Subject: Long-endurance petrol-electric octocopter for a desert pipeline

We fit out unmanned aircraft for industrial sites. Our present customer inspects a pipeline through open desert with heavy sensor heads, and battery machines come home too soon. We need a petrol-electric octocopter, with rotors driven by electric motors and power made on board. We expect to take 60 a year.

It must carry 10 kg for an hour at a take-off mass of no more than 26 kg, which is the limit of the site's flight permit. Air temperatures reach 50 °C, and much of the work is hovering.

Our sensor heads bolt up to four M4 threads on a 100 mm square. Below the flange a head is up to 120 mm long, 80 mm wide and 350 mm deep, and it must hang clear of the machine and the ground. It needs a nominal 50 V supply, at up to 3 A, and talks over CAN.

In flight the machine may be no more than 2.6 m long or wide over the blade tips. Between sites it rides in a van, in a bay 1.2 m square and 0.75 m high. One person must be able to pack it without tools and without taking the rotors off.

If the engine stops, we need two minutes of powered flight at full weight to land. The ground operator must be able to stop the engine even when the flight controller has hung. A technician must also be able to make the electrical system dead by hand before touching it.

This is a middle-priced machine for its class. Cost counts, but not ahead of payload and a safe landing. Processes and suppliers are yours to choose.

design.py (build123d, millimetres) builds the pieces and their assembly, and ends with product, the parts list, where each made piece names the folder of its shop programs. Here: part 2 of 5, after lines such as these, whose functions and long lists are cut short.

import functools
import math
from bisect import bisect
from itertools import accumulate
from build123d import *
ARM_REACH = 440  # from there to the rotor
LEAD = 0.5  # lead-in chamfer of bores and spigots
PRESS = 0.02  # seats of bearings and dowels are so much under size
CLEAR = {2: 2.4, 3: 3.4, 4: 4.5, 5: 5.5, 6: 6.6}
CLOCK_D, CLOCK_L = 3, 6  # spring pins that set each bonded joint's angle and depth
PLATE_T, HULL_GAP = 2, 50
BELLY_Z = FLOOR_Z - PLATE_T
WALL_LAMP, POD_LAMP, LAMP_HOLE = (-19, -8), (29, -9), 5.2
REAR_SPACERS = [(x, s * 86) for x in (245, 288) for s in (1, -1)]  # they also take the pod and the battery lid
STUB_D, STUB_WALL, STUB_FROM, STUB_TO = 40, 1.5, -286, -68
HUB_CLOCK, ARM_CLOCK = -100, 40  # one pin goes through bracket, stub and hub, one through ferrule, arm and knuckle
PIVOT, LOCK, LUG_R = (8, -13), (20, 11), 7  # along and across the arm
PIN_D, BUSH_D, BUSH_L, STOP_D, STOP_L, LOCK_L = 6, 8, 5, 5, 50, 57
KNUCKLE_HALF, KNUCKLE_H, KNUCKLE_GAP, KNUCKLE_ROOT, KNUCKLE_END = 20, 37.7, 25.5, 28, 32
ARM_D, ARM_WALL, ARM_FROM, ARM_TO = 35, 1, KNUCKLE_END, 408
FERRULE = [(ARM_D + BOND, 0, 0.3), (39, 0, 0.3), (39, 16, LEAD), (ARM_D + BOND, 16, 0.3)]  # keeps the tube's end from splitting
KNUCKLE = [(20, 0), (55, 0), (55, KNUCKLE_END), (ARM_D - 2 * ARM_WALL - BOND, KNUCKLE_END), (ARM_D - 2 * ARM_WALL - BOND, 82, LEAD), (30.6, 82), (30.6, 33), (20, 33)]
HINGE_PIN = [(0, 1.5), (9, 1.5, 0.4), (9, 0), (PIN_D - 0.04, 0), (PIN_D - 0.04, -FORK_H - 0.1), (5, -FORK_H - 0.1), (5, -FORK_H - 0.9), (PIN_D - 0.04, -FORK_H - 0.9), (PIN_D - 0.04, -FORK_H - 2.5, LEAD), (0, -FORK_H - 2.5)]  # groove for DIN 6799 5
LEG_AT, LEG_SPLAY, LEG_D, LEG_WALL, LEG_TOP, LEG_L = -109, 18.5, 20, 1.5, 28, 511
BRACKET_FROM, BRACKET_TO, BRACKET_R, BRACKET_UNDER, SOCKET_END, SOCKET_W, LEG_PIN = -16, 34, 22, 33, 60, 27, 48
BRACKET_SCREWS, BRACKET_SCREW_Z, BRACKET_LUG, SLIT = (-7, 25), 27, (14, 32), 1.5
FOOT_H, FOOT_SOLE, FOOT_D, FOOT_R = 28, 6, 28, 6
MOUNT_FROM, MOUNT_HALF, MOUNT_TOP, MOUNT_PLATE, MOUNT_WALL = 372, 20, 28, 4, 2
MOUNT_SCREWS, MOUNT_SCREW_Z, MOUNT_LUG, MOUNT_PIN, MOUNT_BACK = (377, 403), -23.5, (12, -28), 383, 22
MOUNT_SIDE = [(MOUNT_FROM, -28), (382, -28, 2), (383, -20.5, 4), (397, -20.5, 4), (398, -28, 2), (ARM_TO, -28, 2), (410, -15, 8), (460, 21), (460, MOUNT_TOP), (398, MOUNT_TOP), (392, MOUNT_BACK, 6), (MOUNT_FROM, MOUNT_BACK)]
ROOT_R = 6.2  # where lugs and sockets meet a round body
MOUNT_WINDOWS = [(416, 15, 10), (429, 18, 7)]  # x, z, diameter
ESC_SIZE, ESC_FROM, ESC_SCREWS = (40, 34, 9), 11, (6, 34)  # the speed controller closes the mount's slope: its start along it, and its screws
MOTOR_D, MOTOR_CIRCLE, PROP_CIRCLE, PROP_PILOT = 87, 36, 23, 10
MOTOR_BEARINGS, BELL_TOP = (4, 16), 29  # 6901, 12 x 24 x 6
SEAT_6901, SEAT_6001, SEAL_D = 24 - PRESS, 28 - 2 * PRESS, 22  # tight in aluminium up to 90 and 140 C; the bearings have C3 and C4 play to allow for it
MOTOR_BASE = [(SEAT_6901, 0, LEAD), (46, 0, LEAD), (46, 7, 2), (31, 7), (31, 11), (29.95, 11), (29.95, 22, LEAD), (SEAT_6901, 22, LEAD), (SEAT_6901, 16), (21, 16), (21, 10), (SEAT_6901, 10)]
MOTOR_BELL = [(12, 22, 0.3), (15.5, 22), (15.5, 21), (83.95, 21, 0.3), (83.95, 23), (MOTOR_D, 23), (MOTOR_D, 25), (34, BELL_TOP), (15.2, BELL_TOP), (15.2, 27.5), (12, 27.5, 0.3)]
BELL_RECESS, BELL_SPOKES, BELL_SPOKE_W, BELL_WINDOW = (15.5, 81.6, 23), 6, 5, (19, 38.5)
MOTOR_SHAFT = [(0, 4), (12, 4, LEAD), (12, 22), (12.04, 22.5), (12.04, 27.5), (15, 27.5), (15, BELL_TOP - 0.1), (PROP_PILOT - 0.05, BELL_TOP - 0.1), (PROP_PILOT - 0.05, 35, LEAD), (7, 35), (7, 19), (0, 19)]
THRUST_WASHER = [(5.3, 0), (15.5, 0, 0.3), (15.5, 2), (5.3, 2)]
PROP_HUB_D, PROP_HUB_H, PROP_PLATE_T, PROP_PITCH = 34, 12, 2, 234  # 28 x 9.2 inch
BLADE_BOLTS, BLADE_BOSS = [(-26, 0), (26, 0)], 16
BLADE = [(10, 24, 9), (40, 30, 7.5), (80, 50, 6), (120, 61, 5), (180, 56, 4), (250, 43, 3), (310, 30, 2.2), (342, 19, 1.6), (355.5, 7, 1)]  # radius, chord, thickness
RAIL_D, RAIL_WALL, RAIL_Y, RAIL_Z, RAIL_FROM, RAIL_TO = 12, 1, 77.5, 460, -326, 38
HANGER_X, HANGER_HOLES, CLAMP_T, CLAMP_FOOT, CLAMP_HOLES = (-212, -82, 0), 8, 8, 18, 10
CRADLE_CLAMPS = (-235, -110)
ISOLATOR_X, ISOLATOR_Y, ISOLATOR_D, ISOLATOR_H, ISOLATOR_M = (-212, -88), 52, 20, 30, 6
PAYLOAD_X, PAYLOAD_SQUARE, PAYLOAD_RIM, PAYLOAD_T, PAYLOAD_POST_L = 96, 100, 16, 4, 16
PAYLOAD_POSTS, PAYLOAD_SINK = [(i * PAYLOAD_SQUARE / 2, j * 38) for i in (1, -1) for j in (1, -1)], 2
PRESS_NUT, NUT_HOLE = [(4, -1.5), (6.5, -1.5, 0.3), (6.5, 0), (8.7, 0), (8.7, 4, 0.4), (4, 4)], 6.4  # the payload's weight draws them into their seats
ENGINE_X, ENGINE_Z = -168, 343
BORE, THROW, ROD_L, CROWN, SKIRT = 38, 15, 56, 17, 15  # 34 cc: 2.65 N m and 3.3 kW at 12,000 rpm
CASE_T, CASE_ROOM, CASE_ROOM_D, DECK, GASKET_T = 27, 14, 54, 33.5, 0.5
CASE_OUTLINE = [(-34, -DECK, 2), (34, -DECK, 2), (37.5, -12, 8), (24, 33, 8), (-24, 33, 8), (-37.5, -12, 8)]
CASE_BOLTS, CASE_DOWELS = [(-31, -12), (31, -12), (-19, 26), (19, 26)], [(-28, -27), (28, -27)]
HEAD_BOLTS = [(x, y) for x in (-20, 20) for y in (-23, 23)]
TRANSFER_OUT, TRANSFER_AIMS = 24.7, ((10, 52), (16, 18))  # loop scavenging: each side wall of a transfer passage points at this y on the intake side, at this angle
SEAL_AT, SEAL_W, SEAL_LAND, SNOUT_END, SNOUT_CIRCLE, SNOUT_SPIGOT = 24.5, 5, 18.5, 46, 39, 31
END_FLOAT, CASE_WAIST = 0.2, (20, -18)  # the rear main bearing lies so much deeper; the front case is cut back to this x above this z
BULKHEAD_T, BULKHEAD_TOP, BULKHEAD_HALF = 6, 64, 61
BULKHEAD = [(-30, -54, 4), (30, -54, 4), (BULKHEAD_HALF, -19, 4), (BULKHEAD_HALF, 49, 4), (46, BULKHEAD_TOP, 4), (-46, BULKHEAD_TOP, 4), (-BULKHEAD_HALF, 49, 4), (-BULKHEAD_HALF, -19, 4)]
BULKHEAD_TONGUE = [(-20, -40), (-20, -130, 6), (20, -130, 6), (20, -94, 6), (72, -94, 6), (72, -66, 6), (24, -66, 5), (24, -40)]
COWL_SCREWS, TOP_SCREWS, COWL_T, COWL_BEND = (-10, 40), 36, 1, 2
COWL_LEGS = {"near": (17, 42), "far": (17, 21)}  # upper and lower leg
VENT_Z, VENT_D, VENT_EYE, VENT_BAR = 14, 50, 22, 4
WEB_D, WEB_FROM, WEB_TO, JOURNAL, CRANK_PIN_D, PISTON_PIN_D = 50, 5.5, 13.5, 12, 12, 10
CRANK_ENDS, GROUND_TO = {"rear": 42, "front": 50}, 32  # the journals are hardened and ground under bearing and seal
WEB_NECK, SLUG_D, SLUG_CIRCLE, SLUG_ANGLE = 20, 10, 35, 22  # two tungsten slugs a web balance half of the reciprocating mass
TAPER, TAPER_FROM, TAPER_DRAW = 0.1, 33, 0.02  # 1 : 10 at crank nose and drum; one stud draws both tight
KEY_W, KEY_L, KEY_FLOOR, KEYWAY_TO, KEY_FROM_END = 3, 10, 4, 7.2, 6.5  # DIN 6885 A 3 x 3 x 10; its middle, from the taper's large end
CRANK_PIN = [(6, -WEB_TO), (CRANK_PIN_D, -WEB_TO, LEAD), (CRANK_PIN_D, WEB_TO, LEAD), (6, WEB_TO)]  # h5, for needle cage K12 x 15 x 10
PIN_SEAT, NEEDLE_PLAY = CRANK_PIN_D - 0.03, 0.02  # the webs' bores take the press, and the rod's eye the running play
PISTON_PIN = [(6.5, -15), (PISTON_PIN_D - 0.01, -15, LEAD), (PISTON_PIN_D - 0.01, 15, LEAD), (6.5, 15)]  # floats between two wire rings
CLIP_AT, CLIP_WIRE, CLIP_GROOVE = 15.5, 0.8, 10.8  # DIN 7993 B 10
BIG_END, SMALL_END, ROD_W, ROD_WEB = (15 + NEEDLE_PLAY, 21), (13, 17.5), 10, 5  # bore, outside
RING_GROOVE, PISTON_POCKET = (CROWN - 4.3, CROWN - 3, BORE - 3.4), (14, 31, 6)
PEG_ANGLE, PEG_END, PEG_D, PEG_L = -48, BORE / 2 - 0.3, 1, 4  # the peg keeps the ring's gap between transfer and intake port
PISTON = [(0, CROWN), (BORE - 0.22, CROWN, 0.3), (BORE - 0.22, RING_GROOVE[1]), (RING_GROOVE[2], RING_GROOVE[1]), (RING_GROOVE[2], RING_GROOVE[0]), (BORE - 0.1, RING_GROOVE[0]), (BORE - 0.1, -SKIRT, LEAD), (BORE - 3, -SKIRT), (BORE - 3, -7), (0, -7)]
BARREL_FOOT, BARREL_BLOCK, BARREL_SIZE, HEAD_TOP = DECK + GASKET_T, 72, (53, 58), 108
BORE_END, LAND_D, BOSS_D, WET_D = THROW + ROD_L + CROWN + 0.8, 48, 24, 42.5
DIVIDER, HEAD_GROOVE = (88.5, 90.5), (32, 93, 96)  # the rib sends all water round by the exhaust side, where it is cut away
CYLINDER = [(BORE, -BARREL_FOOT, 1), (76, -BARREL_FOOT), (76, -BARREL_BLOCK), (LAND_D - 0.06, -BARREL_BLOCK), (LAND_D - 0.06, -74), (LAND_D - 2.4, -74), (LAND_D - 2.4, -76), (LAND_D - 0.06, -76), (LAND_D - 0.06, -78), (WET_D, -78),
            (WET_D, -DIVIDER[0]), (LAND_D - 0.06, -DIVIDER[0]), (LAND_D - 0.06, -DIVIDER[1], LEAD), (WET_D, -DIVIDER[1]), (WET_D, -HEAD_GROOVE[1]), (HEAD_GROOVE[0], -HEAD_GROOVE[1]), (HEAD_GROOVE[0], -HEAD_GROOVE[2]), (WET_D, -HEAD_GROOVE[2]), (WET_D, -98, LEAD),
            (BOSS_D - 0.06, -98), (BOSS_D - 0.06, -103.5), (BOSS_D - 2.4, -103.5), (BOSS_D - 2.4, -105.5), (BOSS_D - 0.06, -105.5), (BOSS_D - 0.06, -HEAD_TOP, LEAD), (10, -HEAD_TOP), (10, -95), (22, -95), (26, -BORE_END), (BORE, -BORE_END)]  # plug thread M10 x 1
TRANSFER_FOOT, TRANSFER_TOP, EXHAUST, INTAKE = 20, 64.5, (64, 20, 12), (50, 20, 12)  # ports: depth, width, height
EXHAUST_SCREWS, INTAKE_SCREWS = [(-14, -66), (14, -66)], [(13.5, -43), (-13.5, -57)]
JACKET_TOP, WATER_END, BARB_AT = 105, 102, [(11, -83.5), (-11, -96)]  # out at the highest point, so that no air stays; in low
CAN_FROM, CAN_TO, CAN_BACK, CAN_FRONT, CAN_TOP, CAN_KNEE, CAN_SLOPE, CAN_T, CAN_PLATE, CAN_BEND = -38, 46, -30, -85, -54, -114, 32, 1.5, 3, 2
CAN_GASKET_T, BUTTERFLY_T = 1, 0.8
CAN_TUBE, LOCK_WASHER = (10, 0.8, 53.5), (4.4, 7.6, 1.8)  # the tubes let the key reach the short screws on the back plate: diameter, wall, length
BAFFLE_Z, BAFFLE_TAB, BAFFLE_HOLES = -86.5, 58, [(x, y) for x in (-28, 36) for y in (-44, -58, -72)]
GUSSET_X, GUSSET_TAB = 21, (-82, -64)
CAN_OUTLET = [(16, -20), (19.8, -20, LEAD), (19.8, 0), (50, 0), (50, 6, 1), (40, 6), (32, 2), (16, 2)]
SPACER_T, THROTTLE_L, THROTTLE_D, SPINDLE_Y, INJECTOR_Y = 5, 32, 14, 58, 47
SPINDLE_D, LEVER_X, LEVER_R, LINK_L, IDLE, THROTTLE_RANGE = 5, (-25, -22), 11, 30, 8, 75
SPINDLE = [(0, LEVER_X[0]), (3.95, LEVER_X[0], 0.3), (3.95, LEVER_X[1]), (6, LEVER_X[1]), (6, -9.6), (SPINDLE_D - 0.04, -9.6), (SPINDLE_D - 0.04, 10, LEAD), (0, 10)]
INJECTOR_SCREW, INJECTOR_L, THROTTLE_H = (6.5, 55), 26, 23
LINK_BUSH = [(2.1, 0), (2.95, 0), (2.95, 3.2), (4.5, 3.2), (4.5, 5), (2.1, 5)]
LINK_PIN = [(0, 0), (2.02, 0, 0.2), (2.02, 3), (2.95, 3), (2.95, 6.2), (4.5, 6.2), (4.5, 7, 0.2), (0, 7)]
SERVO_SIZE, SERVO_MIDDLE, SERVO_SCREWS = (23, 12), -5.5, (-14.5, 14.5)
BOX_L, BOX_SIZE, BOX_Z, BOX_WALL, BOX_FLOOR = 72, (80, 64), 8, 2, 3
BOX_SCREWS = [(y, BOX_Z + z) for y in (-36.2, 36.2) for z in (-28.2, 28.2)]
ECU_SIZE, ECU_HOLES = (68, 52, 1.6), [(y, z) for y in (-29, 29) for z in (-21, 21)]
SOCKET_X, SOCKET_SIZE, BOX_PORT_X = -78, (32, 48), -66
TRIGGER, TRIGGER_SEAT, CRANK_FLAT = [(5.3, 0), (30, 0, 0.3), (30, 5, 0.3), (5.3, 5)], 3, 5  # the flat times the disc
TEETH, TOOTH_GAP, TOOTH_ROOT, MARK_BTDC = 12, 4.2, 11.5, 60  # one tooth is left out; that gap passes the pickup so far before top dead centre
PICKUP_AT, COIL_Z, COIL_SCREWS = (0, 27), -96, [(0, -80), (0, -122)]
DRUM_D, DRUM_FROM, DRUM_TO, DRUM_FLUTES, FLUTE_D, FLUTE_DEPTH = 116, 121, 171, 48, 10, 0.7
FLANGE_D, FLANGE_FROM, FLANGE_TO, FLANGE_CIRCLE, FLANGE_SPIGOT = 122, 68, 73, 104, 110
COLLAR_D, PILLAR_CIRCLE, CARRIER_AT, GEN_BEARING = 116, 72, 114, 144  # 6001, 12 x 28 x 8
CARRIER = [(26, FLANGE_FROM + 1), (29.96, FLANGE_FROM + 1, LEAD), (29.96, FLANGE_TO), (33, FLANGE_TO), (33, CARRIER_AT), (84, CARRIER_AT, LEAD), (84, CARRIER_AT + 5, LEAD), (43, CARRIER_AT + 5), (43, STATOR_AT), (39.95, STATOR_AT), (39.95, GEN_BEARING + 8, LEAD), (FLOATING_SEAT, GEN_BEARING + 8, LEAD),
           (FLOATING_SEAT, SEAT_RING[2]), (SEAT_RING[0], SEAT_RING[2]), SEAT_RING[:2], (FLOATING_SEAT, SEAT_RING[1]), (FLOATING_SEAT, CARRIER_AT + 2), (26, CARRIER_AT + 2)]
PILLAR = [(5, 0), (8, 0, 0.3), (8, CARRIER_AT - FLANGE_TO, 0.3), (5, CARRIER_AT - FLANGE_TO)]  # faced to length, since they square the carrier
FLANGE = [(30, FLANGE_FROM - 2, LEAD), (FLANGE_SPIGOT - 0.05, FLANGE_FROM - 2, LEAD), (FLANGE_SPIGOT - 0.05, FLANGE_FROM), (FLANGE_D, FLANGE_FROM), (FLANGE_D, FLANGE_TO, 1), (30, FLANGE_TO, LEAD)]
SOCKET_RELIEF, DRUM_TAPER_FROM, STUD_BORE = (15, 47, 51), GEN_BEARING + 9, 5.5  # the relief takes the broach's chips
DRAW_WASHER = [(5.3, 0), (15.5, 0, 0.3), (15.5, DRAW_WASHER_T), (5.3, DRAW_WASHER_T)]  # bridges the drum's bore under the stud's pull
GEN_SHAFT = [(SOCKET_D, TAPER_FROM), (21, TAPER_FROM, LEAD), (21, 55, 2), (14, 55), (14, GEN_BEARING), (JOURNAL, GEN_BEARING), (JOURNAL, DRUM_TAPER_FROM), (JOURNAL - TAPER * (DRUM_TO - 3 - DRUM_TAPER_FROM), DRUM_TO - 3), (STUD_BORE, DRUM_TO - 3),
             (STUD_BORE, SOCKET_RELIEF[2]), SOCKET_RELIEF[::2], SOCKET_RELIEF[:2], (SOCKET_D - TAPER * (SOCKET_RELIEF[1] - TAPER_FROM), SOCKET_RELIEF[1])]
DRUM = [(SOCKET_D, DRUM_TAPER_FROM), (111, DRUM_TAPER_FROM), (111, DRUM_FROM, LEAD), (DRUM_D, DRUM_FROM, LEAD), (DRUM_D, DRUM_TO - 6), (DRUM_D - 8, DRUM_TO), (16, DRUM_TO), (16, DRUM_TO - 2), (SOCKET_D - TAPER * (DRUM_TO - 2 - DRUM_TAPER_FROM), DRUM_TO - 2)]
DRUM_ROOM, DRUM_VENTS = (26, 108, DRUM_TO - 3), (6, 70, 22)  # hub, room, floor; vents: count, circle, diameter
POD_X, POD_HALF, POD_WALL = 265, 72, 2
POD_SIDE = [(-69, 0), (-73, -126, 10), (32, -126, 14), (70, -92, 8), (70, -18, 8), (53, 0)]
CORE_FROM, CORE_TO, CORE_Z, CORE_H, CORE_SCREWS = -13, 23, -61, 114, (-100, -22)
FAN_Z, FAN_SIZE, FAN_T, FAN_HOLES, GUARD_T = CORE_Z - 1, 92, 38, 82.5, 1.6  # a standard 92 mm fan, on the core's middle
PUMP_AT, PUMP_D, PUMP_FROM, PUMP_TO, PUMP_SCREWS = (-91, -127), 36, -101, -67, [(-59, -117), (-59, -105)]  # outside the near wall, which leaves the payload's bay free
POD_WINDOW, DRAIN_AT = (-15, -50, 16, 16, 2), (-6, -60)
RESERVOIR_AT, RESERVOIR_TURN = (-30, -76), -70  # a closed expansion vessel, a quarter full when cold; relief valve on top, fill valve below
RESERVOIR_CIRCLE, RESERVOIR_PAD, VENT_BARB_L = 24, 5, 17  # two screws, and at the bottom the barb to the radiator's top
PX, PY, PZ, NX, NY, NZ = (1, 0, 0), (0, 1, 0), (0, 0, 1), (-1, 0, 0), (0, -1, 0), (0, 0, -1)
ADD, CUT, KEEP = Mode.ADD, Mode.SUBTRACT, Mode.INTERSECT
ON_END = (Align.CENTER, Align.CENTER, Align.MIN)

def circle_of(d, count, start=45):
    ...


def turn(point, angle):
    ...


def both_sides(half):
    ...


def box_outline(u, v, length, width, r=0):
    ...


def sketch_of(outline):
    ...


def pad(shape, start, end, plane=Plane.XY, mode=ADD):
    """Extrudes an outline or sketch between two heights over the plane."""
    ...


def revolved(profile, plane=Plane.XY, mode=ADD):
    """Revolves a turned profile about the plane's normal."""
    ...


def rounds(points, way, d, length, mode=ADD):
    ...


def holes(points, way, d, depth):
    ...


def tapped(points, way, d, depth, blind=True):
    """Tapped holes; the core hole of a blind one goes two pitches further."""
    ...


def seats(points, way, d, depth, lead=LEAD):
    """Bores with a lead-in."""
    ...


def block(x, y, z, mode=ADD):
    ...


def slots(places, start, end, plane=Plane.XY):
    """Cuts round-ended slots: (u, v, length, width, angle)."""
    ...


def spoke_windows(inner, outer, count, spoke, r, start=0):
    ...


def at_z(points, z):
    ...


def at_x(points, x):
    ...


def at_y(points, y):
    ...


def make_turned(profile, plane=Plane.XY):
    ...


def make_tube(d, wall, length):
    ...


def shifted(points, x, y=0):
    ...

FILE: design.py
def make_knuckle():
    """The arm's root: two lugs, and a spigot that is bonded into the tube."""
    back = PIVOT[0] - LUG_R
    with BuildPart() as piece:
        pad([(back, -KNUCKLE_HALF, LUG_R - 0.01), (KNUCKLE[4][1], -KNUCKLE_HALF), (KNUCKLE[4][1], KNUCKLE_HALF), (KNUCKLE_HALF + 1, KNUCKLE_HALF, 3), (LOCK[0] - 6.5, LOCK[1] + 1.5, 4), (back, PIVOT[1] + 5, 6)], -30, 30)
        revolved(KNUCKLE, Plane.YZ, KEEP)
        for side in (1, -1):
            block((0, KNUCKLE_END), (-30, 30), sorted((side * KNUCKLE_H / 2, side * 30)), CUT)
        block((0, KNUCKLE_ROOT), (-30, 30), (-KNUCKLE_GAP / 2, KNUCKLE_GAP / 2), CUT)
        seats(at_z([PIVOT], KNUCKLE_H / 2), NZ, BUSH_D, KNUCKLE_H, 0.3)
        seats(at_z([LOCK], KNUCKLE_H / 2), NZ, PIN_D, KNUCKLE_H, 0.3)
        holes([(ARM_CLOCK, 0, 0)], NY, CLOCK_D, ARM_D)
    return piece.part


def make_ferrule():
    with BuildPart() as piece:
        revolved(FERRULE)
        holes([(0, 0, ARM_CLOCK - ARM_FROM)], NX, CLOCK_D, ARM_D)
    return piece.part


def make_hinge_pin():
    return make_turned(HINGE_PIN)


def make_arm_tube():
    with BuildPart() as piece:
        add(make_tube(ARM_D, ARM_WALL, ARM_TO - ARM_FROM))
        holes([(0, 0, MOUNT_PIN - ARM_FROM)], PY, CLEAR[4], ARM_D)
        holes([(0, 0, ARM_CLOCK - ARM_FROM)], NX, CLOCK_D, ARM_D)
    return piece.part


SLOPE_FOOT, SLOPE_TOP = (Vector(x, 0, z) for x, z, *_ in MOUNT_SIDE[6:8])
ESC_PLACE = Plane(SLOPE_FOOT, SLOPE_TOP - SLOPE_FOOT, (SLOPE_TOP - SLOPE_FOOT).cross(Vector(PY))).location * Pos(ESC_FROM, MOUNT_HALF - MOUNT_WALL, 0)  # x up the slope, z inward
ESC_TAPS = [(x, 0, ESC_SIZE[2] / 2) for x in ESC_SCREWS]
ESC_HOLES = [(ESC_PLACE * Pos(*p)).position for p in ESC_TAPS]


def make_motor_mount():
    end, inner = MOUNT_SIDE[7][0], MOUNT_HALF - MOUNT_WALL
    with BuildPart() as piece:
        with BuildSketch(Plane.YZ.offset(MOUNT_FROM)) as section:
            Circle(MOUNT_HALF)
            Rectangle(2 * MOUNT_HALF, MOUNT_TOP, align=(Align.CENTER, Align.MIN))
            Rectangle(MOUNT_LUG[0], -MOUNT_LUG[1], align=(Align.CENTER, Align.MAX))
            fillet([v for v in section.vertices() if MOUNT_LUG[1] < v.Y < -1], ROOT_R)
        extrude(amount=end - MOUNT_FROM)
        pad(MOUNT_SIDE, -MOUNT_HALF - 1, MOUNT_HALF + 1, Plane.XZ, KEEP)
        pad([(MOUNT_FROM - 1, -MOUNT_HALF), (end, -MOUNT_HALF, 6), (end, MOUNT_HALF, 6), (MOUNT_FROM - 1, MOUNT_HALF)], -40, 40, mode=KEEP)
        pad([(ARM_TO, -inner, 5.5), (end + 9, -inner), (end + 9, inner), (ARM_TO, inner, 5.5)], -40, MOUNT_TOP - MOUNT_PLATE, mode=CUT)
        seats([(MOUNT_FROM, 0, 0)], PX, ARM_D + 0.1, ARM_TO - MOUNT_FROM + 6)
        block((MOUNT_FROM, ARM_TO + 2), (-SLIT / 2, SLIT / 2), (-40, 0), CUT)
        holes([(x, 0, MOUNT_SCREW_Z) for x in MOUNT_SCREWS], NY, CLEAR[3], MOUNT_LUG[0] / 2)
        holes([(x, -MOUNT_LUG[0] / 2, MOUNT_SCREW_Z) for x in MOUNT_SCREWS], NY, 6, 5)
        tapped([(x, 0, MOUNT_SCREW_Z) for x in MOUNT_SCREWS], PY, 3, MOUNT_LUG[0], blind=False)
        tapped([(MOUNT_PIN, 0, 0)], PZ, 4, MOUNT_BACK, blind=False)
        for x, z, d in MOUNT_WINDOWS:
            holes([(x, -MOUNT_HALF, z)], PY, d, 2 * MOUNT_HALF)
        holes(ESC_HOLES, PY, CLEAR[3], MOUNT_WALL)
        holes(at_z(shifted(circle_of(MOTOR_CIRCLE, 4), ARM_REACH), MOUNT_TOP), NZ, CLEAR[4], MOUNT_PLATE)
        holes([(ARM_REACH, 0, MOUNT_TOP)], NZ, 20, MOUNT_PLATE)
    return piece.part


LEG_AXIS = Location((0, 0, 0), (0, 180 - LEG_SPLAY, 0))  # z runs down the leg from the stub's axis


def make_leg_bracket():
    leg, (lug_w, lug_top) = Plane(LEG_AXIS), BRACKET_LUG
    with BuildPart() as piece:
        with BuildSketch(Plane.YZ.offset(BRACKET_FROM)) as section:
            Circle(BRACKET_R)
            Rectangle(SOCKET_W, SOCKET_END + 10, align=(Align.CENTER, Align.MAX))
            Rectangle(lug_w, lug_top, align=(Align.CENTER, Align.MIN))
            fillet([v for v in section.vertices() if abs(v.Y) < BRACKET_R and abs(v.X) < BRACKET_R - 1], ROOT_R)
        extrude(amount=BRACKET_TO - BRACKET_FROM)
        with BuildSketch() as around:
            Rectangle(200, 200)
            RectangleRounded(SOCKET_W, SOCKET_W + 0.02, 8, mode=CUT)
        pad(around.sketch, BRACKET_UNDER, 100, leg, CUT)
        pad(box_outline(0, 0, 60, 60), SOCKET_END, 100, leg, CUT)
        seats([(BRACKET_TO, 0, 0)], NX, STUB_D + 0.1, BRACKET_TO - BRACKET_FROM)
        seats([leg.from_local_coords((0, 0, SOCKET_END))], -leg.z_dir, LEG_D + 0.1, SOCKET_END - LEG_TOP)
        block((BRACKET_FROM, BRACKET_TO), (-SLIT / 2, SLIT / 2), (0, lug_top), CUT)
        for spots, half in (([(x, 0, BRACKET_SCREW_Z) for x in BRACKET_SCREWS], lug_w / 2), ([leg.from_local_coords((0, 0, LEG_PIN))], SOCKET_W / 2)):
            holes(spots, NY, CLEAR[4], half)
            tapped(spots, PY, 4, half + 3, blind=False)
        holes([(x, -lug_w / 2, BRACKET_SCREW_Z) for x in BRACKET_SCREWS], NY, 10, 5)
        holes([(HUB_CLOCK - LEG_AT, 0, 0)], NY, CLOCK_D, STUB_D)
    return piece.part


def make_leg_tube():
    with BuildPart() as piece:
        add(make_tube(LEG_D, LEG_WALL, LEG_L))
        holes([(0, -LEG_D, LEG_PIN - LEG_TOP)], PY, CLEAR[4], 2 * LEG_D)
    return piece.part


def make_foot():
    with BuildPart() as piece:
        with BuildSketch(Plane.XZ):
            add(sketch_of([(0, 0), (FOOT_D / 2, 0, FOOT_R), (FOOT_D / 2 - 2, FOOT_H, 0.8), (LEG_D / 2 + 0.05, FOOT_H, 0.6), (LEG_D / 2, FOOT_SOLE), (0, FOOT_SOLE)]))
        revolve(axis=Axis.Z)
    return piece.part


# ---------------------------------------------------------------- Rotor motors
def make_motor_base():
    with BuildPart() as piece:
        revolved(MOTOR_BASE)
        tapped(at_z(circle_of(MOTOR_CIRCLE, 4), 0), PZ, 4, MOTOR_BASE[2][1], blind=False)
    return piece.part


def make_motor_bell():
    boss, room, floor = BELL_RECESS
    with BuildPart() as piece:
        revolved(MOTOR_BELL)
        revolved([(boss, 20), (room, 20), (room, floor), (boss, floor)], mode=CUT)
        pad(spoke_windows(*BELL_WINDOW, BELL_SPOKES, BELL_SPOKE_W, 3.5), 20, BELL_TOP + 1, mode=CUT)
        tapped(at_z(circle_of(PROP_CIRCLE, 4), floor), PZ, 3, BELL_TOP - floor, blind=False)
    return piece.part


def make_motor_shaft():
    with BuildPart() as piece:
        revolved(MOTOR_SHAFT)
        tapped([(0, 0, MOTOR_BEARINGS[0])], PZ, 5, 11)
    return piece.part


def make_thrust_washer():
    return make_turned(THRUST_WASHER)


def hub_sketch():
    with BuildSketch() as sketch:
        Circle(PROP_HUB_D / 2)
        SlotCenterPoint((0, 0), BLADE_BOLTS[1], BLADE_BOSS)
        fillet([v for v in sketch.vertices() if abs(v.Y) > 1 and abs(v.X) < PROP_HUB_D / 2], 10)
    return sketch.sketch


def make_propeller_plate():
    with BuildPart() as piece:
        pad(hub_sketch(), 0, PROP_PLATE_T)
        holes([(0, 0, 0)], PZ, 12, PROP_PLATE_T)
        holes(at_z(circle_of(PROP_CIRCLE, 4) + BLADE_BOLTS, 0), PZ, CLEAR[3], PROP_PLATE_T)
    return piece.part


def make_stator(outer, bore, yoke, slots_count, start, end, overhang, lug):
    """A bought wound stator: yoke, teeth with their coils, and the lug where its leads end."""
    with BuildPart() as piece:
        with BuildSketch(Plane.XY.offset(start)):
            Circle(yoke / 2)
            with PolarLocations((yoke / 2 - 1 + outer / 2) / 2 - 0.05, slots_count):
                Rectangle(outer / 2 - yoke / 2 + 1, 0.4 * math.pi * outer / slots_count)
            Circle(bore / 2, mode=CUT)
        extrude(amount=end - start)
        with Locations((0, 0, (start + end) / 2)), PolarLocations((yoke + outer) / 4, slots_count):
            Box((outer - yoke) / 2 - 3, 0.93 * math.pi * yoke / slots_count, end - start + 2 * overhang)
        if lug:
            block(*lug)
    return piece.part


def make_magnet_ring(outer, inner, gap, poles, start, end, magnets):
    with BuildPart() as piece:
        revolved([(inner, start), (outer, start), (outer, end), (inner, end)])
        width = 0.75 * math.pi * gap / poles
        with Locations((0, 0, sum(magnets) / 2)), PolarLocations((inner + gap) / 4 + 0.1, poles):
            Box((inner - gap) / 2 + 0.2, width, magnets[1] - magnets[0])
    return piece.part


def make_propeller(hand):
    """hand 1 turns anticlockwise, seen from above."""
    def airfoil(r, chord, thick):
        angle = min(math.degrees(math.atan(PROP_PITCH / (2 * math.pi * r))), 20 * min(r / 80, 1) ** 1.5)
        def at(along, up):
            y, z = turn(((0.45 - along) * chord, up * thick), angle)
            return (r, hand * y, PROP_HUB_H / 2 + z)
        return Wire([Edge.make_spline([at(1, 0), at(0.7, 0.4), at(0.35, 0.58), at(0.08, 0.36), at(0, 0), at(0.08, -0.3), at(0.35, -0.42), at(0.7, -0.24), at(1, -0.06)]), Edge.make_line(at(1, -0.06), at(1, 0))])
    blade = Solid.make_loft([airfoil(*row) for row in BLADE])
    with BuildPart() as piece:
        pad(hub_sketch(), 0, PROP_HUB_H)
        with PolarLocations(0, 2):
            add(blade)
        holes([(0, 0, 0)], PZ, PROP_PILOT, PROP_HUB_H)
        holes(at_z(circle_of(PROP_CIRCLE, 4), 0), PZ, 3.2, PROP_HUB_H)
        holes(at_z(BLADE_BOLTS, 0), PZ, 3, PROP_HUB_H)
    return piece.part


# ---------------------------------------------------------------- Rails
def make_rail():
    return make_tube(RAIL_D, RAIL_WALL, RAIL_TO - RAIL_FROM)


def make_rail_hanger():
    top = BELLY_Z - RAIL_Z
    with BuildPart() as piece:
        pad([(-9, -9, 8.9), (9, -9, 8.9), (9, top - 16, 6), (12.5, top - 12, 3), (12.5, top), (-12.5, top), (-12.5, top - 12, 3), (-9, top - 16, 6)], -CLAMP_T / 2, CLAMP_T / 2, Plane.YZ)
        seats([(CLAMP_T / 2, 0, 0)], NX, RAIL_D + 0.1, CLAMP_T)
        tapped([(0, t, top) for t in (-HANGER_HOLES, HANGER_HOLES)], NZ, 3, 8)
    return piece.part


def make_rail_clamp():
    """The long screw through its foot draws the slit shut."""
    with BuildPart() as piece:
        pad([(-14, -CLAMP_FOOT), (14, -CLAMP_FOOT), (14, 9, 2), (-9, 9, 8), (-9, -5, 3.5), (-14, -7, 2)], -CLAMP_T / 2, CLAMP_T / 2, Plane.YZ)
        seats([(CLAMP_T / 2, 0, 0)], NX, RAIL_D + 0.1, CLAMP_T)
        block((-CLAMP_T, CLAMP_T), (0, 15), (-SLIT / 2, SLIT / 2), CUT)
        tapped([(0, -CLAMP_HOLES, -CLAMP_FOOT)], PZ, 3, 7.5)
        holes([(0, CLAMP_HOLES, 0)], NZ, CLEAR[3], CLAMP_FOOT)
        tapped([(0, CLAMP_HOLES, 0)], PZ, 3, 9, blind=False)
    return piece.part


def clamp_screws(places):
    return [(x, s * RAIL_Y + t) for x in places for s in (1, -1) for t in (-CLAMP_HOLES, CLAMP_HOLES)]


ISOLATORS = [(x, s * ISOLATOR_Y) for x in ISOLATOR_X for s in (1, -1)]


def make_cradle():
    (x0, x1), edge = CRADLE_CLAMPS, RAIL_Y + 16
    with BuildPart() as piece:
        pad(both_sides([(x0 - 8, edge, 5), (x0 + 10, edge, 5), (x0 + 36, 64, 10), (x1 - 30, 64, 10), (x1 - 10, edge, 5), (x1 + 10, edge, 5), (ISOLATOR_X[1] + 12, 60, 10)]), 0, PLATE_T)
        pad(box_outline(sum(ISOLATOR_X) / 2 - 10, 0, 140, 80, 14), 0, PLATE_T, mode=CUT)
        holes(at_z(clamp_screws(CRADLE_CLAMPS), 0), PZ, CLEAR[3], PLATE_T)
        holes(at_z(ISOLATORS, 0), PZ, CLEAR[ISOLATOR_M], PLATE_T)
    return piece.part


PAYLOAD_NUTS = [p[:2] for p in box_outline(0, 0, PAYLOAD_SQUARE, PAYLOAD_SQUARE)]


def make_payload_plate():
    """Drawn with the payload's face up; its own screws lie sunk in that face."""
    with BuildPart() as piece:
        pad(box_outline(0, 0, PAYLOAD_SQUARE + PAYLOAD_RIM, PAYLOAD_SQUARE + PAYLOAD_RIM, PAYLOAD_RIM / 2), 0, PAYLOAD_T)
        pad(box_outline(0, 0, PAYLOAD_SQUARE - PAYLOAD_RIM, PAYLOAD_SQUARE - PAYLOAD_RIM, 14), 0, PAYLOAD_T, mode=CUT)
        holes(at_z(PAYLOAD_POSTS, 0), PZ, CLEAR[3], PAYLOAD_T)
        holes(at_z(PAYLOAD_POSTS, PAYLOAD_T), NZ, 6.5, PAYLOAD_SINK)
        holes(at_z(PAYLOAD_NUTS, 0), PZ, NUT_HOLE, PAYLOAD_T)
    return piece.part


# ---------------------------------------------------------------- Engine
REAR_FACE, FRONT_FACE = -CASE_T - BULKHEAD_T, SNOUT_END + BULKHEAD_T  # outer faces of the bulkheads
BULKHEAD_MIDDLES = (REAR_FACE + BULKHEAD_T / 2, FRONT_FACE - BULKHEAD_T / 2)
TOP_HOLES = [(x, s * TOP_SCREWS) for x in BULKHEAD_MIDDLES for s in (1, -1)]
TOP_PLATE_T = RAIL_Z - CLAMP_FOOT - PLATE_T - ISOLATOR_H - ENGINE_Z - BULKHEAD_TOP


def transfer_outline(intake=1):
    """Both transfer passages, seen along the cylinder; intake: the side of y that they aim at."""
    (near, steep), (far, flat) = TRANSFER_AIMS
    half = [(TRANSFER_OUT, intake * (y - TRANSFER_OUT * math.tan(math.radians(angle))), 3.2) for y, angle in ((near, steep), (far, flat))]
    return [(0, intake * near), *half, (0, intake * far), *((-x, y, r) for x, y, r in half[::-1])]


def case_half(boss_d, boss_end, dowel, intake, deeper=0):
    """What both halves share: crank room, seat of bearing 6001, the way for the piston, and the transfer passage."""
    pad(CASE_OUTLINE, 0, CASE_T, Plane.YZ)
    rounds([(CASE_T, 0, 0)], PX, boss_d, boss_end - CASE_T)
    holes([(0, 0, 0)], PX, CASE_ROOM_D, CASE_ROOM)
    seats([(CASE_ROOM, 0, 0)], PX, SEAT_6001, 8 + deeper)
    holes([(CASE_ROOM, 0, 0)], PX, 24, 9)
    holes([(CASE_ROOM, 0, 0)], PX, SEAL_LAND, boss_end)
    holes([(0, 0, -DECK)], PZ, BORE + 1.5, DECK - TRANSFER_FOOT)
    pad(transfer_outline(intake), -DECK, -TRANSFER_FOOT, mode=CUT)
    tapped(at_z([p for p in HEAD_BOLTS if p[0] > 0], -DECK), PZ, 5, 10)
    holes(at_x(CASE_DOWELS, 0), PX, dowel, 8)


def make_rear_case():
    with BuildPart() as piece:
        case_half(30, CASE_T + 5, 4 + PRESS, -1, END_FLOAT)
        seats([(CASE_T + 5, 0, 0)], NX, SEAL_D, CASE_T + 5 - SEAL_AT)
        holes(at_x(CASE_BOLTS, 0), PX, CLEAR[5], CASE_T)
    return piece.part


def make_front_case():
    with BuildPart() as piece:
        case_half(48, SNOUT_END, 4 - PRESS, 1)
        with BuildSketch() as waist:
            with Locations((0, CASE_WAIST[1])):
                Rectangle(100, 60, align=(Align.CENTER, Align.MIN))
            Circle(24, mode=CUT)
            fillet([v for v in waist.vertices() if abs(v.X) < 24 and v.Y < 0], 6.2)
        pad(waist.sketch, CASE_WAIST[0], CASE_T, Plane.YZ, CUT)
        rounds([(SNOUT_END, 0, 0)], PX, SNOUT_SPIGOT - 0.05, 4)
        holes([(SNOUT_END + 4, 0, 0)], NX, 26, SNOUT_END + 4 - SEAL_AT - SEAL_W)
        seats([(SEAL_AT + SEAL_W, 0, 0)], NX, SEAL_D, SEAL_W)
        tapped(at_x(CASE_BOLTS, 0), PX, 5, 16)
        tapped(at_x(circle_of(SNOUT_CIRCLE, 4), SNOUT_END), NX, 4, 10)
    return piece.part


def crank_profile(which):
    end = CRANK_ENDS[which]
    nose = [(JOURNAL, TAPER_FROM), (JOURNAL - TAPER * (end - TAPER_FROM), end, LEAD)] if which == "front" else [(JOURNAL, end, 1)]
    return [(0, WEB_FROM), (WEB_D, WEB_FROM, LEAD), (WEB_D, WEB_TO, LEAD), (16, WEB_TO), (16, CASE_ROOM), (JOURNAL, CASE_ROOM), *nose, (0, end)]


SLUGS = [turn((-SLUG_CIRCLE / 2, 0), s * SLUG_ANGLE) for s in (1, -1)]


def crank_half(which):
    revolved(crank_profile(which), Plane.YZ)
    with BuildSketch() as scrap:  # cut away round the pin, which leaves the counterweight
        Rectangle(WEB_D, WEB_D + 2, align=(Align.MIN, Align.CENTER))
        SlotCenterPoint((0, 0), (THROW - 0.1, 0), WEB_NECK, mode=CUT)
        fillet([v for v in scrap.vertices() if v.X < 1 and abs(v.Y) < WEB_NECK], 6)
    pad(scrap.sketch, WEB_FROM, WEB_TO, Plane.YZ, CUT)
    seats([(WEB_FROM, THROW, 0)], PX, PIN_SEAT, WEB_TO - WEB_FROM)
    seats(at_x(SLUGS, WEB_FROM), PX, SLUG_D - PRESS, WEB_TO - WEB_FROM, 0.3)


def key_seat(x):
    """P9: the key is pressed in."""
    slots([(x, 0, KEY_L + 0.1, KEY_W - PRESS, 0)], KEY_FLOOR, JOURNAL)


def make_rear_crank():
    with BuildPart() as piece:
        crank_half("rear")
        tapped([(CRANK_ENDS["rear"], 0, 0)], NX, 5, 9)
        block((CRANK_ENDS["rear"] - 2.5, CRANK_ENDS["rear"]), (-JOURNAL, JOURNAL), (CRANK_FLAT, JOURNAL), CUT)
    return piece.part


def make_front_crank():
    with BuildPart() as piece:
        crank_half("front")
        key_seat(TAPER_FROM + KEY_FROM_END)
        tapped([(CRANK_ENDS["front"], 0, 0)], NX, 5, 11)
    return piece.part


def make_crank_pin():
    return make_turned(CRANK_PIN)


def make_piston_pin():
    return make_turned(PISTON_PIN)

def make_connecting_rod():
    with BuildPart() as piece:
        with BuildSketch() as shank:
            Polygon((0, -5.5), (ROD_L, -4.5), (ROD_L, 4.5), (0, 5.5), align=None)
            for x, (_, outer) in ((0, BIG_END), (ROD_L, SMALL_END)):
                with Locations((x, 0)):
                    Circle(outer / 2 + 0.6)
            fillet([v for v in shank.vertices() if abs(v.Y) > 1], 8)
        pad(shank.sketch, -ROD_WEB / 2, ROD_WEB / 2)
        for x, (_, outer) in ((0, BIG_END), (ROD_L, SMALL_END)):
            rounds([(x, 0, -ROD_W / 2)], PZ, outer, ROD_W)
            fillet([e for e in piece.edges().filter_by(GeomType.CIRCLE) if abs(e.radius - outer / 2) < 0.01 and abs(e.center().Z) < ROD_W / 2 - 1], 0.5)
        for x, (bore, _) in ((0, BIG_END), (ROD_L, SMALL_END)):
            holes([(x, 0, -ROD_W / 2)], PZ, bore, ROD_W)
    return piece.part


PEG = Plane((*turn((PEG_END, 0), PEG_ANGLE), sum(RING_GROOVE[:2]) / 2), z_dir=(*turn((-1, 0), PEG_ANGLE), 0))  # z runs inward from the peg's outer end


def make_piston():
    with BuildPart() as piece:
        revolved(PISTON)
        pad(box_outline(0, 0, *PISTON_POCKET), -SKIRT, CROWN - 5, mode=CUT)
        holes([(-BORE, 0, 0)], PX, PISTON_PIN_D, 2 * BORE)
        holes([(s * CLIP_AT - CLIP_WIRE / 2, 0, 0) for s in (1, -1)], PX, CLIP_GROOVE, CLIP_WIRE)
        holes([PEG.origin], PEG.z_dir, PEG_D, PEG_L + 0.2)
    return piece.part


def make_cylinder():
    with BuildPart() as piece:
        pad(box_outline(0, 0, *BARREL_SIZE, 5), -HEAD_TOP, -BARREL_FOOT)
        revolved(CYLINDER, mode=KEEP)
        pad(transfer_outline(), -TRANSFER_TOP, -BARREL_FOOT, mode=CUT)
        block((-LAND_D, LAND_D), (-LAND_D, -WET_D / 2 - 0.05), (-DIVIDER[1], -DIVIDER[0]), CUT)
        holes(at_z(HEAD_BOLTS, -BARREL_BLOCK), PZ, CLEAR[5], BARREL_BLOCK)
        face = BARREL_SIZE[1] / 2
        for (depth, width, high), screws, side in ((EXHAUST, EXHAUST_SCREWS, -1), (INTAKE, INTAKE_SCREWS, 1)):
            pad(box_outline(0, -depth, width, high, 3.5), *sorted((0, -side * face)), Plane.XZ, CUT)
            tapped(at_y(screws, side * face), (0, -side, 0), 4, 10)
    return piece.part


def make_water_jacket():
    with BuildPart() as piece:
        pad(box_outline(0, 0, *BARREL_SIZE, 5), -JACKET_TOP, -BARREL_BLOCK)
        rounds([(0, 0, -JACKET_TOP)], NZ, 32, HEAD_TOP - JACKET_TOP)
        seats([(0, 0, -BARREL_BLOCK)], NZ, LAND_D, WATER_END - BARREL_BLOCK, 1)
        seats([(0, 0, -WATER_END)], NZ, BOSS_D, HEAD_TOP - WATER_END)
        holes(at_z(HEAD_BOLTS, -JACKET_TOP), PZ, CLEAR[5], JACKET_TOP)
        tapped(at_y(BARB_AT, BARREL_SIZE[1] / 2), NY, 8, 14, blind=False)
    return piece.part


def make_base_gasket():
    with BuildPart() as piece:
        pad(box_outline(0, 0, *BARREL_SIZE, 5), 0, GASKET_T)
        pad(transfer_outline(), 0, GASKET_T, mode=CUT)
        holes([(0, 0, 0)], PZ, BORE + 2.5, GASKET_T)
        holes(at_z(HEAD_BOLTS, 0), PZ, CLEAR[5], GASKET_T)
    return piece.part


def make_exhaust_gasket():
    with BuildPart() as piece:
        pad(box_outline(0, 0.5 - EXHAUST[0], 40, 17, 3), 0, CAN_GASKET_T)
        pad(box_outline(0, -EXHAUST[0], *EXHAUST[1:], 3.5), 0, CAN_GASKET_T, mode=CUT)
        holes(at_z(EXHAUST_SCREWS, 0), PZ, CLEAR[4], CAN_GASKET_T)
    return piece.part


def bulkhead_edge(x):
    tapped([(x, s * TOP_SCREWS, BULKHEAD_TOP) for s in (1, -1)], NZ, 3, 8)
    for side in (1, -1):
        tapped([(x, side * BULKHEAD_HALF, z) for z in COWL_SCREWS], (0, -side, 0), 3, 6)


SERVO_AT = (SPINDLE_Y, -INTAKE[0] - LINK_L)


def make_rear_bulkhead():
    y, z = SERVO_AT[0] + SERVO_MIDDLE, SERVO_AT[1]
    with BuildPart() as piece:
        pad(BULKHEAD, REAR_FACE, -CASE_T, Plane.YZ)
        pad(BULKHEAD_TONGUE, REAR_FACE, -CASE_T, Plane.YZ)
        holes([(REAR_FACE, 0, 0)], PX, 30.1, BULKHEAD_T)
        holes(at_x(CASE_BOLTS, REAR_FACE), PX, CLEAR[5], BULKHEAD_T)
        tapped(at_x(COIL_SCREWS + [PICKUP_AT], REAR_FACE), PX, 3, BULKHEAD_T, blind=False)
        tapped([(REAR_FACE, y + t, z) for t in SERVO_SCREWS], PX, 2, BULKHEAD_T, blind=False)
        for window in ((y, z, SERVO_SIZE[0] + 0.6, SERVO_SIZE[1] + 0.6, 2.2), (0, 48, 60, 22, 6), (0, -49, 28, 44, 6), (0, -101, 28, 30, 6), (45, 16, 22, 40, 6), (-45, 16, 22, 40, 6)):
            pad(box_outline(*window), REAR_FACE, -CASE_T, Plane.YZ, CUT)
        bulkhead_edge(BULKHEAD_MIDDLES[0])
    return piece.part


def make_front_bulkhead():
    """With the collar that carries the generator."""
    with BuildPart() as piece:
        pad(BULKHEAD, SNOUT_END, FRONT_FACE, Plane.YZ)
        rounds([(SNOUT_END, 0, 0)], PX, COLLAR_D, FLANGE_FROM - SNOUT_END)
        with BuildSketch() as room:
            Circle(FLANGE_SPIGOT / 2)
            with PolarLocations(FLANGE_CIRCLE / 2 + 2, 4, 45):
                Circle(6.5, mode=CUT)
            fillet(room.vertices(), 5.5)
        pad(room.sketch, FRONT_FACE, FLANGE_FROM, Plane.YZ, CUT)
        holes([(FLANGE_FROM, 0, 0)], NX, FLANGE_SPIGOT, 2.5)
        seats([(SNOUT_END, 0, 0)], PX, SNOUT_SPIGOT, BULKHEAD_T)
        pad(spoke_windows(26, 50, 4, 18, 5.5, 45), SNOUT_END, FRONT_FACE, Plane.YZ, CUT)
        holes(at_x(circle_of(SNOUT_CIRCLE, 4), SNOUT_END), PX, CLEAR[4], BULKHEAD_T)
        tapped(at_x(circle_of(FLANGE_CIRCLE, 4), FLANGE_FROM), NX, 4, 12)
        bulkhead_edge(BULKHEAD_MIDDLES[1])
    return piece.part


def make_top_plate():
    x0, x1 = (x - ENGINE_X for x in ISOLATOR_X)
    with BuildPart() as piece:
        pad(both_sides([(x0 - 10, 62, 9), (x0 + 10, 62, 6), (x0 + 18, 42, 6), (x1 - 20, 42, 6), (x1 - 10, 62, 6), (x1 + 10, 62, 9)]), 0, TOP_PLATE_T)
        pad(box_outline(10, 0, 60, 56, 10), 0, TOP_PLATE_T, mode=CUT)
        pad(box_outline(x1 - 8, 0, 20, 70, 8), 0, TOP_PLATE_T, mode=CUT)
        holes(at_z(TOP_HOLES, 0), PZ, CLEAR[3], TOP_PLATE_T)
        holes(at_z(shifted(ISOLATORS, -ENGINE_X), 0), PZ, CLEAR[ISOLATOR_M], TOP_PLATE_T)
    return piece.part


def bent_strip(corners, thickness, radius):
    """The section of a sheet that is bent round these inner corners, which run anticlockwise."""
    points = [Vector(*p) for p in corners]
    normals = [Vector((b - a).Y, -(b - a).X).normalized() for a, b in zip(points, points[1:])]
    outs = [normals[0], *((a + b) / (1 + a.dot(b)) for a, b in zip(normals, normals[1:])), normals[-1]]
    inner = [(p.X, p.Y, radius * (0 < k < len(points) - 1)) for k, p in enumerate(points)]
    outer = [((p + n * thickness).X, (p + n * thickness).Y, (radius + thickness) * (0 < k < len(points) - 1)) for k, (p, n) in enumerate(zip(points, outs))]
    return outer + inner[::-1]


def cowl_corners(which):
    upper, lower = COWL_LEGS[which]
    foot, low, high, top = (Vector(*p[:2]) for p in BULKHEAD[1:5])
    return [tuple(p)[:2] for p in (low + (foot - low).normalized() * lower, low, high, high + (top - high).normalized() * upper)]


def vent_sketch():
    """Four curved openings round a square eye."""
    with BuildSketch() as sketch:
        Circle(VENT_D / 2)
        Rectangle(VENT_EYE, VENT_EYE, rotation=35, mode=CUT)
        with PolarLocations(VENT_EYE / 2 - VENT_BAR / 2, 4, 35):
            Rectangle(VENT_BAR, VENT_D, align=(Align.CENTER, Align.MIN), mode=CUT)
        fillet(sketch.vertices(), 0.8)
    return sketch.sketch


def make_cowl(which):
    """Drawn on the +y side, about the middle of its length."""
    half = (FRONT_FACE - REAR_FACE) / 2
    with BuildPart() as piece:
        pad(bent_strip(cowl_corners(which), COWL_T, COWL_BEND), -half, half, Plane.YZ)
        pad(Pos(0, VENT_Z) * vent_sketch(), -BULKHEAD_HALF - 2, -BULKHEAD_HALF + 1, Plane.XZ, CUT)
        holes([(s * (half - BULKHEAD_T / 2), BULKHEAD_HALF - 1, z) for s in (1, -1) for z in COWL_SCREWS], PY, CLEAR[3], 3)
    return piece.part


def make_near_cowl():
    return make_cowl("near")


def make_far_cowl():
    return make_cowl("far")


# ---------------------------------------------------------------- Silencer, TIG welded
CAN_INSIDE = CAN_BACK - CAN_PLATE
CAN_FOOT = CAN_KNEE - (CAN_INSIDE - CAN_FRONT - CAN_T) * math.tan(math.radians(CAN_SLOPE))
CAN_CORNERS = [(CAN_INSIDE, CAN_TOP - CAN_T), (CAN_FRONT + CAN_T, CAN_TOP - CAN_T), (CAN_FRONT + CAN_T, CAN_KNEE), (CAN_INSIDE, CAN_FOOT)]
CAN_OUT_WAY = (0, -math.sin(math.radians(CAN_SLOPE)), -math.cos(math.radians(CAN_SLOPE)))
CAN_OUT_AT = Vector((CAN_FROM + CAN_TO) / 2, *((a + b) / 2 for a, b in zip(*CAN_CORNERS[2:]))) + Vector(CAN_OUT_WAY) * CAN_T
CAN_BOTTOM = round(CAN_FOOT - 3)


def make_silencer_shell():
    with BuildPart() as piece:
        pad(bent_strip(CAN_CORNERS, CAN_T, CAN_BEND), CAN_FROM, CAN_TO, Plane.YZ)
        holes(at_y(EXHAUST_SCREWS, CAN_FRONT), PY, CAN_TUBE[0] + 0.2, CAN_T)
        for slot in (((CAN_FROM + CAN_TO) / 2, BAFFLE_Z, BAFFLE_TAB + 0.4, CAN_T + 0.3), (GUSSET_X + CAN_T / 2, sum(GUSSET_TAB) / 2, CAN_T + 0.3, GUSSET_TAB[1] - GUSSET_TAB[0] + 0.4)):
            pad(box_outline(*slot), -CAN_FRONT - CAN_T, -CAN_FRONT, Plane.XZ, CUT)
        holes([CAN_OUT_AT], -Vector(CAN_OUT_WAY), 20, CAN_T)
    return piece.part


def make_silencer_back():
    with BuildPart() as piece:
        pad(box_outline((CAN_FROM + CAN_TO) / 2, (CAN_TOP + CAN_BOTTOM) / 2, CAN_TO - CAN_FROM + 2 * CAN_T, CAN_TOP - CAN_BOTTOM, 1), 0, CAN_PLATE)
        pad(box_outline(0, -EXHAUST[0], EXHAUST[1] - 2, EXHAUST[2], 3.5), 0, CAN_PLATE, mode=CUT)
        holes(at_z(EXHAUST_SCREWS, 0), PZ, CLEAR[4], CAN_PLATE)
    return piece.part


def make_silencer_end():
    with BuildPart() as piece:
        pad(bent_strip(CAN_CORNERS, CAN_T, CAN_BEND)[:3] + [(CAN_INSIDE, CAN_FOOT - CAN_T / math.cos(math.radians(CAN_SLOPE)))], 0, CAN_T)
    return piece.part


def make_silencer_baffle():
    """Parts the can into two chambers; the gas passes at its ends, away from port and outlet."""
    middle = (CAN_FROM + CAN_TO) / 2
    with BuildPart() as piece:
        pad([(CAN_FROM, CAN_INSIDE), (CAN_FROM, CAN_FRONT + CAN_T), (CAN_TO, CAN_FRONT + CAN_T), (CAN_TO, CAN_INSIDE)], 0, CAN_T)
        pad(box_outline(middle, CAN_FRONT + 1, BAFFLE_TAB, 4), 0, CAN_T)
        holes(at_z(BAFFLE_HOLES, 0), PZ, 11, CAN_T)
    return piece.part


def make_silencer_gusset():
    """Keeps the upper chamber's flat face from drumming."""
    foot, face = BAFFLE_Z + CAN_T / 2, CAN_FRONT + CAN_T
    with BuildPart() as piece:
        pad([(face, foot), (face + 22, foot), (face, GUSSET_TAB[1] + 4), (face, GUSSET_TAB[1]), (CAN_FRONT - 1, GUSSET_TAB[1]), (CAN_FRONT - 1, GUSSET_TAB[0]), (face, GUSSET_TAB[0])], 0, CAN_T)
    return piece.part


def make_silencer_tube():
    return make_tube(*CAN_TUBE)


def make_silencer_outlet():
    return make_turned(CAN_OUTLET)


# ---------------------------------------------------------------- Throttle
INTAKE_FACE = BARREL_SIZE[1] / 2 + SPACER_T


def make_intake_spacer():
    with BuildPart() as piece:
        pad(box_outline(0, -INTAKE[0], 36, THROTTLE_H, 4), 0, SPACER_T)
        holes([(0, -INTAKE[0], 0)], PZ, THROTTLE_D, SPACER_T)
        holes(at_z(INTAKE_SCREWS, 0), PZ, CLEAR[4], SPACER_T)
    return piece.part


def make_throttle_body():
    z, end = -INTAKE[0], INTAKE_FACE + THROTTLE_L
    with BuildPart() as piece:
        pad(box_outline(0, z, 36, THROTTLE_H, 4), -INTAKE_FACE - 5, -INTAKE_FACE, Plane.XZ)
        pad(box_outline(0, z, 19, THROTTLE_H, 2), -end, -INTAKE_FACE, Plane.XZ)
        rounds([(0, end, z)], PY, 18, 8)
        holes([(0, INTAKE_FACE, z)], PY, THROTTLE_D, THROTTLE_L + 8)
        holes(at_y(INTAKE_SCREWS, INTAKE_FACE), PY, CLEAR[4], 5)
        holes([(-10, SPINDLE_Y, z)], PX, SPINDLE_D, 20)
        holes([(0, INJECTOR_Y, z)], NZ, 6, 12)
        tapped([(*INJECTOR_SCREW, z - THROTTLE_H / 2)], PZ, 3, 5)
    return piece.part


def make_throttle_spindle():
    with BuildPart() as piece:
        revolved(SPINDLE, Plane.YZ)
        block((-THROTTLE_D / 2, THROTTLE_D / 2), (-3, 3), (-0.4, 3), CUT)
        tapped([(0, 0, 0)], NZ, 2, 3, blind=False)
    return piece.part


def make_butterfly():
    with BuildPart() as piece:
        Cylinder(THROTTLE_D / 2 - 0.15, BUTTERFLY_T, align=ON_END)
        holes([(0, 0, 0)], PZ, 2.2, BUTTERFLY_T)
    return piece.part


def make_throttle_lever():
    with BuildPart() as piece:
        with BuildSketch():
            with Locations((LEVER_R / 2 - 0.5, 0)):
                SlotOverall(LEVER_R + 7, 8)
        extrude(amount=LEVER_X[1] - LEVER_X[0])
        holes([(0, 0, 0)], PZ, 4, 3)
        holes([(LEVER_R, 0, 0)], PZ, 2, 3)
    return piece.part


def make_throttle_link():
    with BuildPart() as piece:
        with BuildSketch():
            with Locations((LINK_L / 2, 0)):
                SlotCenterToCenter(LINK_L, 6)
        extrude(amount=3)
        holes([(0, 0, 0), (LINK_L, 0, 0)], PZ, 3, 3)
    return piece.part


def make_link_bush():
    return make_turned(LINK_BUSH)


def make_link_pin():
    return make_turned(LINK_PIN)


# ---------------------------------------------------------------- Engine control box
BOX_END = REAR_FACE - BOX_L


def make_control_box():
    width, high = BOX_SIZE
    with BuildPart() as piece:
        pad(box_outline(0, BOX_Z, width, high, 3), BOX_END, REAR_FACE, Plane.YZ)
        pad(box_outline(0, BOX_Z, width - 2 * BOX_WALL, high - 2 * BOX_WALL, 12), BOX_END, REAR_FACE - BOX_FLOOR, Plane.YZ, CUT)
        holes([(REAR_FACE, 0, 0)], NX, 20, BOX_FLOOR)
        holes(at_x(CASE_BOLTS, REAR_FACE), NX, CLEAR[5], BOX_FLOOR)
        holes(at_x([PICKUP_AT], REAR_FACE), NX, CLEAR[3], BOX_FLOOR)
        tapped(at_x(BOX_SCREWS, BOX_END), PX, 3, 8)
        pad(box_outline(SOCKET_X, BOX_Z, SOCKET_SIZE[0] - 6, SOCKET_SIZE[1] - 12, 3.5), width / 2 - 3, width / 2, Plane.XZ, CUT)
        holes([(BOX_PORT_X, width / 2, BOX_Z)], NY, 20, 3)  # way of the leads
    return piece.part


def make_control_lid():
    with BuildPart() as piece:
        pad(box_outline(0, BOX_Z, *BOX_SIZE, 3), 0, BOX_WALL)
        holes(at_z(BOX_SCREWS + shifted(ECU_HOLES, 0, BOX_Z), 0), PZ, CLEAR[3], BOX_WALL)
    return piece.part


def make_trigger_disc():
    """The crank pin lies along its x, and top dead centre is half a turn from the pickup."""
    with BuildPart() as piece:
        revolved(TRIGGER)
        with BuildSketch() as seat:
            Circle(JOURNAL / 2 + 0.05)
            with Locations((0, -CRANK_FLAT - 0.1)):
                Rectangle(JOURNAL, 2, align=(Align.CENTER, Align.MAX), mode=CUT)
            fillet(seat.vertices().filter_by(lambda v: v.Y < -1), 1.6)
        pad(seat.sketch, TRIGGER_SEAT, 5, mode=CUT)
        pitch, middle = 360 / TEETH, TOOTH_ROOT + TOOTH_GAP / 2
        slots([(*turn((middle + 2, 0), angle), TOOTH_GAP + 4, TOOTH_GAP, angle) for k in range(TEETH) for angle in [(k + 0.5) * pitch]], 0, 5)
        with BuildSketch() as mark:
            SlotArc(Edge.make_circle(middle, start_angle=180 + MARK_BTDC - pitch / 2, end_angle=180 + MARK_BTDC + pitch / 2), TOOTH_GAP - 0.02)
        pad(mark.sketch, 0, 5, mode=CUT)
    return piece.part


# ---------------------------------------------------------------- Generator
def make_generator_flange():
    with BuildPart() as piece:
        revolved(FLANGE)
        pad(spoke_windows(22, 48, 4, 16, 5.5), FLANGE_FROM - 2, FLANGE_TO, mode=CUT)
        holes(at_z(circle_of(FLANGE_CIRCLE, 4) + circle_of(PILLAR_CIRCLE, 4, 0), FLANGE_TO), NZ, CLEAR[4], 9)
    return piece.part


def make_stator_carrier():
    with BuildPart() as piece:
        revolved(CARRIER)
        tapped(at_z(circle_of(PILLAR_CIRCLE, 4, 0), CARRIER_AT), PZ, 4, 5, blind=False)
        holes(at_z(circle_of(64, 4), CARRIER_AT), PZ, 14, 5)  # air, and the way of the phase leads
    return piece.part


def make_pillar():
    return make_turned(PILLAR)


def make_generator_shaft():
    with BuildPart() as piece:
        revolved(GEN_SHAFT, Plane.YZ)
        block((TAPER_FROM, SOCKET_RELIEF[1]), (-KEY_W / 2, KEY_W / 2), (0, KEYWAY_TO), CUT)
        key_seat(DRUM_TAPER_FROM + KEY_FROM_END)
    return piece.part


def make_generator_drum():
    hub, room, floor = DRUM_ROOM
    count, circle, d = DRUM_VENTS
    with BuildPart() as piece:
        revolved(DRUM)
        revolved([(hub, DRUM_FROM), (room, DRUM_FROM), (room, floor), (hub, floor)], mode=CUT)
        holes(at_z(circle_of(circle, count, 0), DRUM_TO), NZ, d, DRUM_TO - floor)
        holes(at_z(circle_of(DRUM_D + FLUTE_D - 2 * FLUTE_DEPTH, DRUM_FLUTES, 0), DRUM_FROM), PZ, FLUTE_D, DRUM_TO - DRUM_FROM)
        block((0, KEYWAY_TO), (-KEY_W / 2, KEY_W / 2), (DRUM_FROM, DRUM_TO), CUT)
    return piece.part


def make_draw_washer():
    return make_turned(DRAW_WASHER)


# ---------------------------------------------------------------- Cooling pod
POD_SCREWS = shifted(REAR_SPACERS, -POD_X)
POD_REAR, POD_FLOOR = POD_SIDE[3][0], POD_SIDE[1][1]
FAN_SCREWS = [(y, FAN_Z + z) for y, z, _ in box_outline(0, 0, FAN_HOLES, FAN_HOLES)]
VENT_PORT, *RESERVOIR_TAPS = [(*turn((RESERVOIR_CIRCLE / 2, 0), angle), 0) for angle in (270 - RESERVOIR_TURN, 90, 225)]
VENT_AT, *RESERVOIR_SCREWS = shifted([turn(p, RESERVOIR_TURN) for p in (VENT_PORT, *RESERVOIR_TAPS)], *RESERVOIR_AT)
VALVE_WAYS = {"Fill valve": NY, "Relief valve": NX}


def make_pod():
    w, half = POD_WALL, POD_HALF
    with BuildPart() as piece:
        pad(POD_SIDE, -half, half, Plane.XZ)
        pad([(-90, 1), (-90, POD_FLOOR + w), (31.2, POD_FLOOR + w, 12), (POD_REAR - w, -91.1, 6), (POD_REAR - w, -18.8, 6), (49.3, 1)], w - half, half - w, Plane.XZ, CUT)
        for x, y in POD_SCREWS:
            pad(box_outline(x, math.copysign(half + 9.5, y), 16, 21, 2), -3, 0)
        holes(at_z(POD_SCREWS, 0), NZ, CLEAR[3], 3)
        holes([(5, -half, z) for z in CORE_SCREWS], PY, CLEAR[4], 2 * half)
        holes(at_y(PUMP_SCREWS, -half), PY, CLEAR[3], w)
        holes(at_y([POD_LAMP], -half), PY, LAMP_HOLE, w)
        holes(at_z([DRAIN_AT], POD_FLOOR), PZ, 8, w)
        pad(box_outline(*POD_WINDOW), half - w, half, Plane.XZ, CUT)
        block((POD_REAR - RESERVOIR_PAD, POD_REAR - 1), (1 - half, RESERVOIR_AT[0] + 22), (RESERVOIR_AT[1] - 15, RESERVOIR_AT[1] + 22))
        holes(at_x(RESERVOIR_SCREWS, POD_REAR), NX, CLEAR[4], RESERVOIR_PAD)
        holes(at_x([VENT_AT], POD_REAR), NX, 9, RESERVOIR_PAD)
        pad(box_outline(-46, -56, 26, 70, 10), -half, half, Plane.XZ, CUT)
        slots([(x, z, length, 7, 90) for x, z, length in ((34, -58, 84), (46, -54, 70), (58, -50, 52))], -half, half, Plane.XZ)
        slots([(y, -68, 96, 9, 90) for y in (2, 16, 30, 44, 58)] + [(y, -110, 20, 9, 90) for y in (-12, -26, -40, -54)] + [(y, -35, 30, 9, 90) for y in (-12, -26, -40, -54)], CORE_TO + 6, POD_REAR + 1, Plane.YZ)  # air outlets
    return piece.part
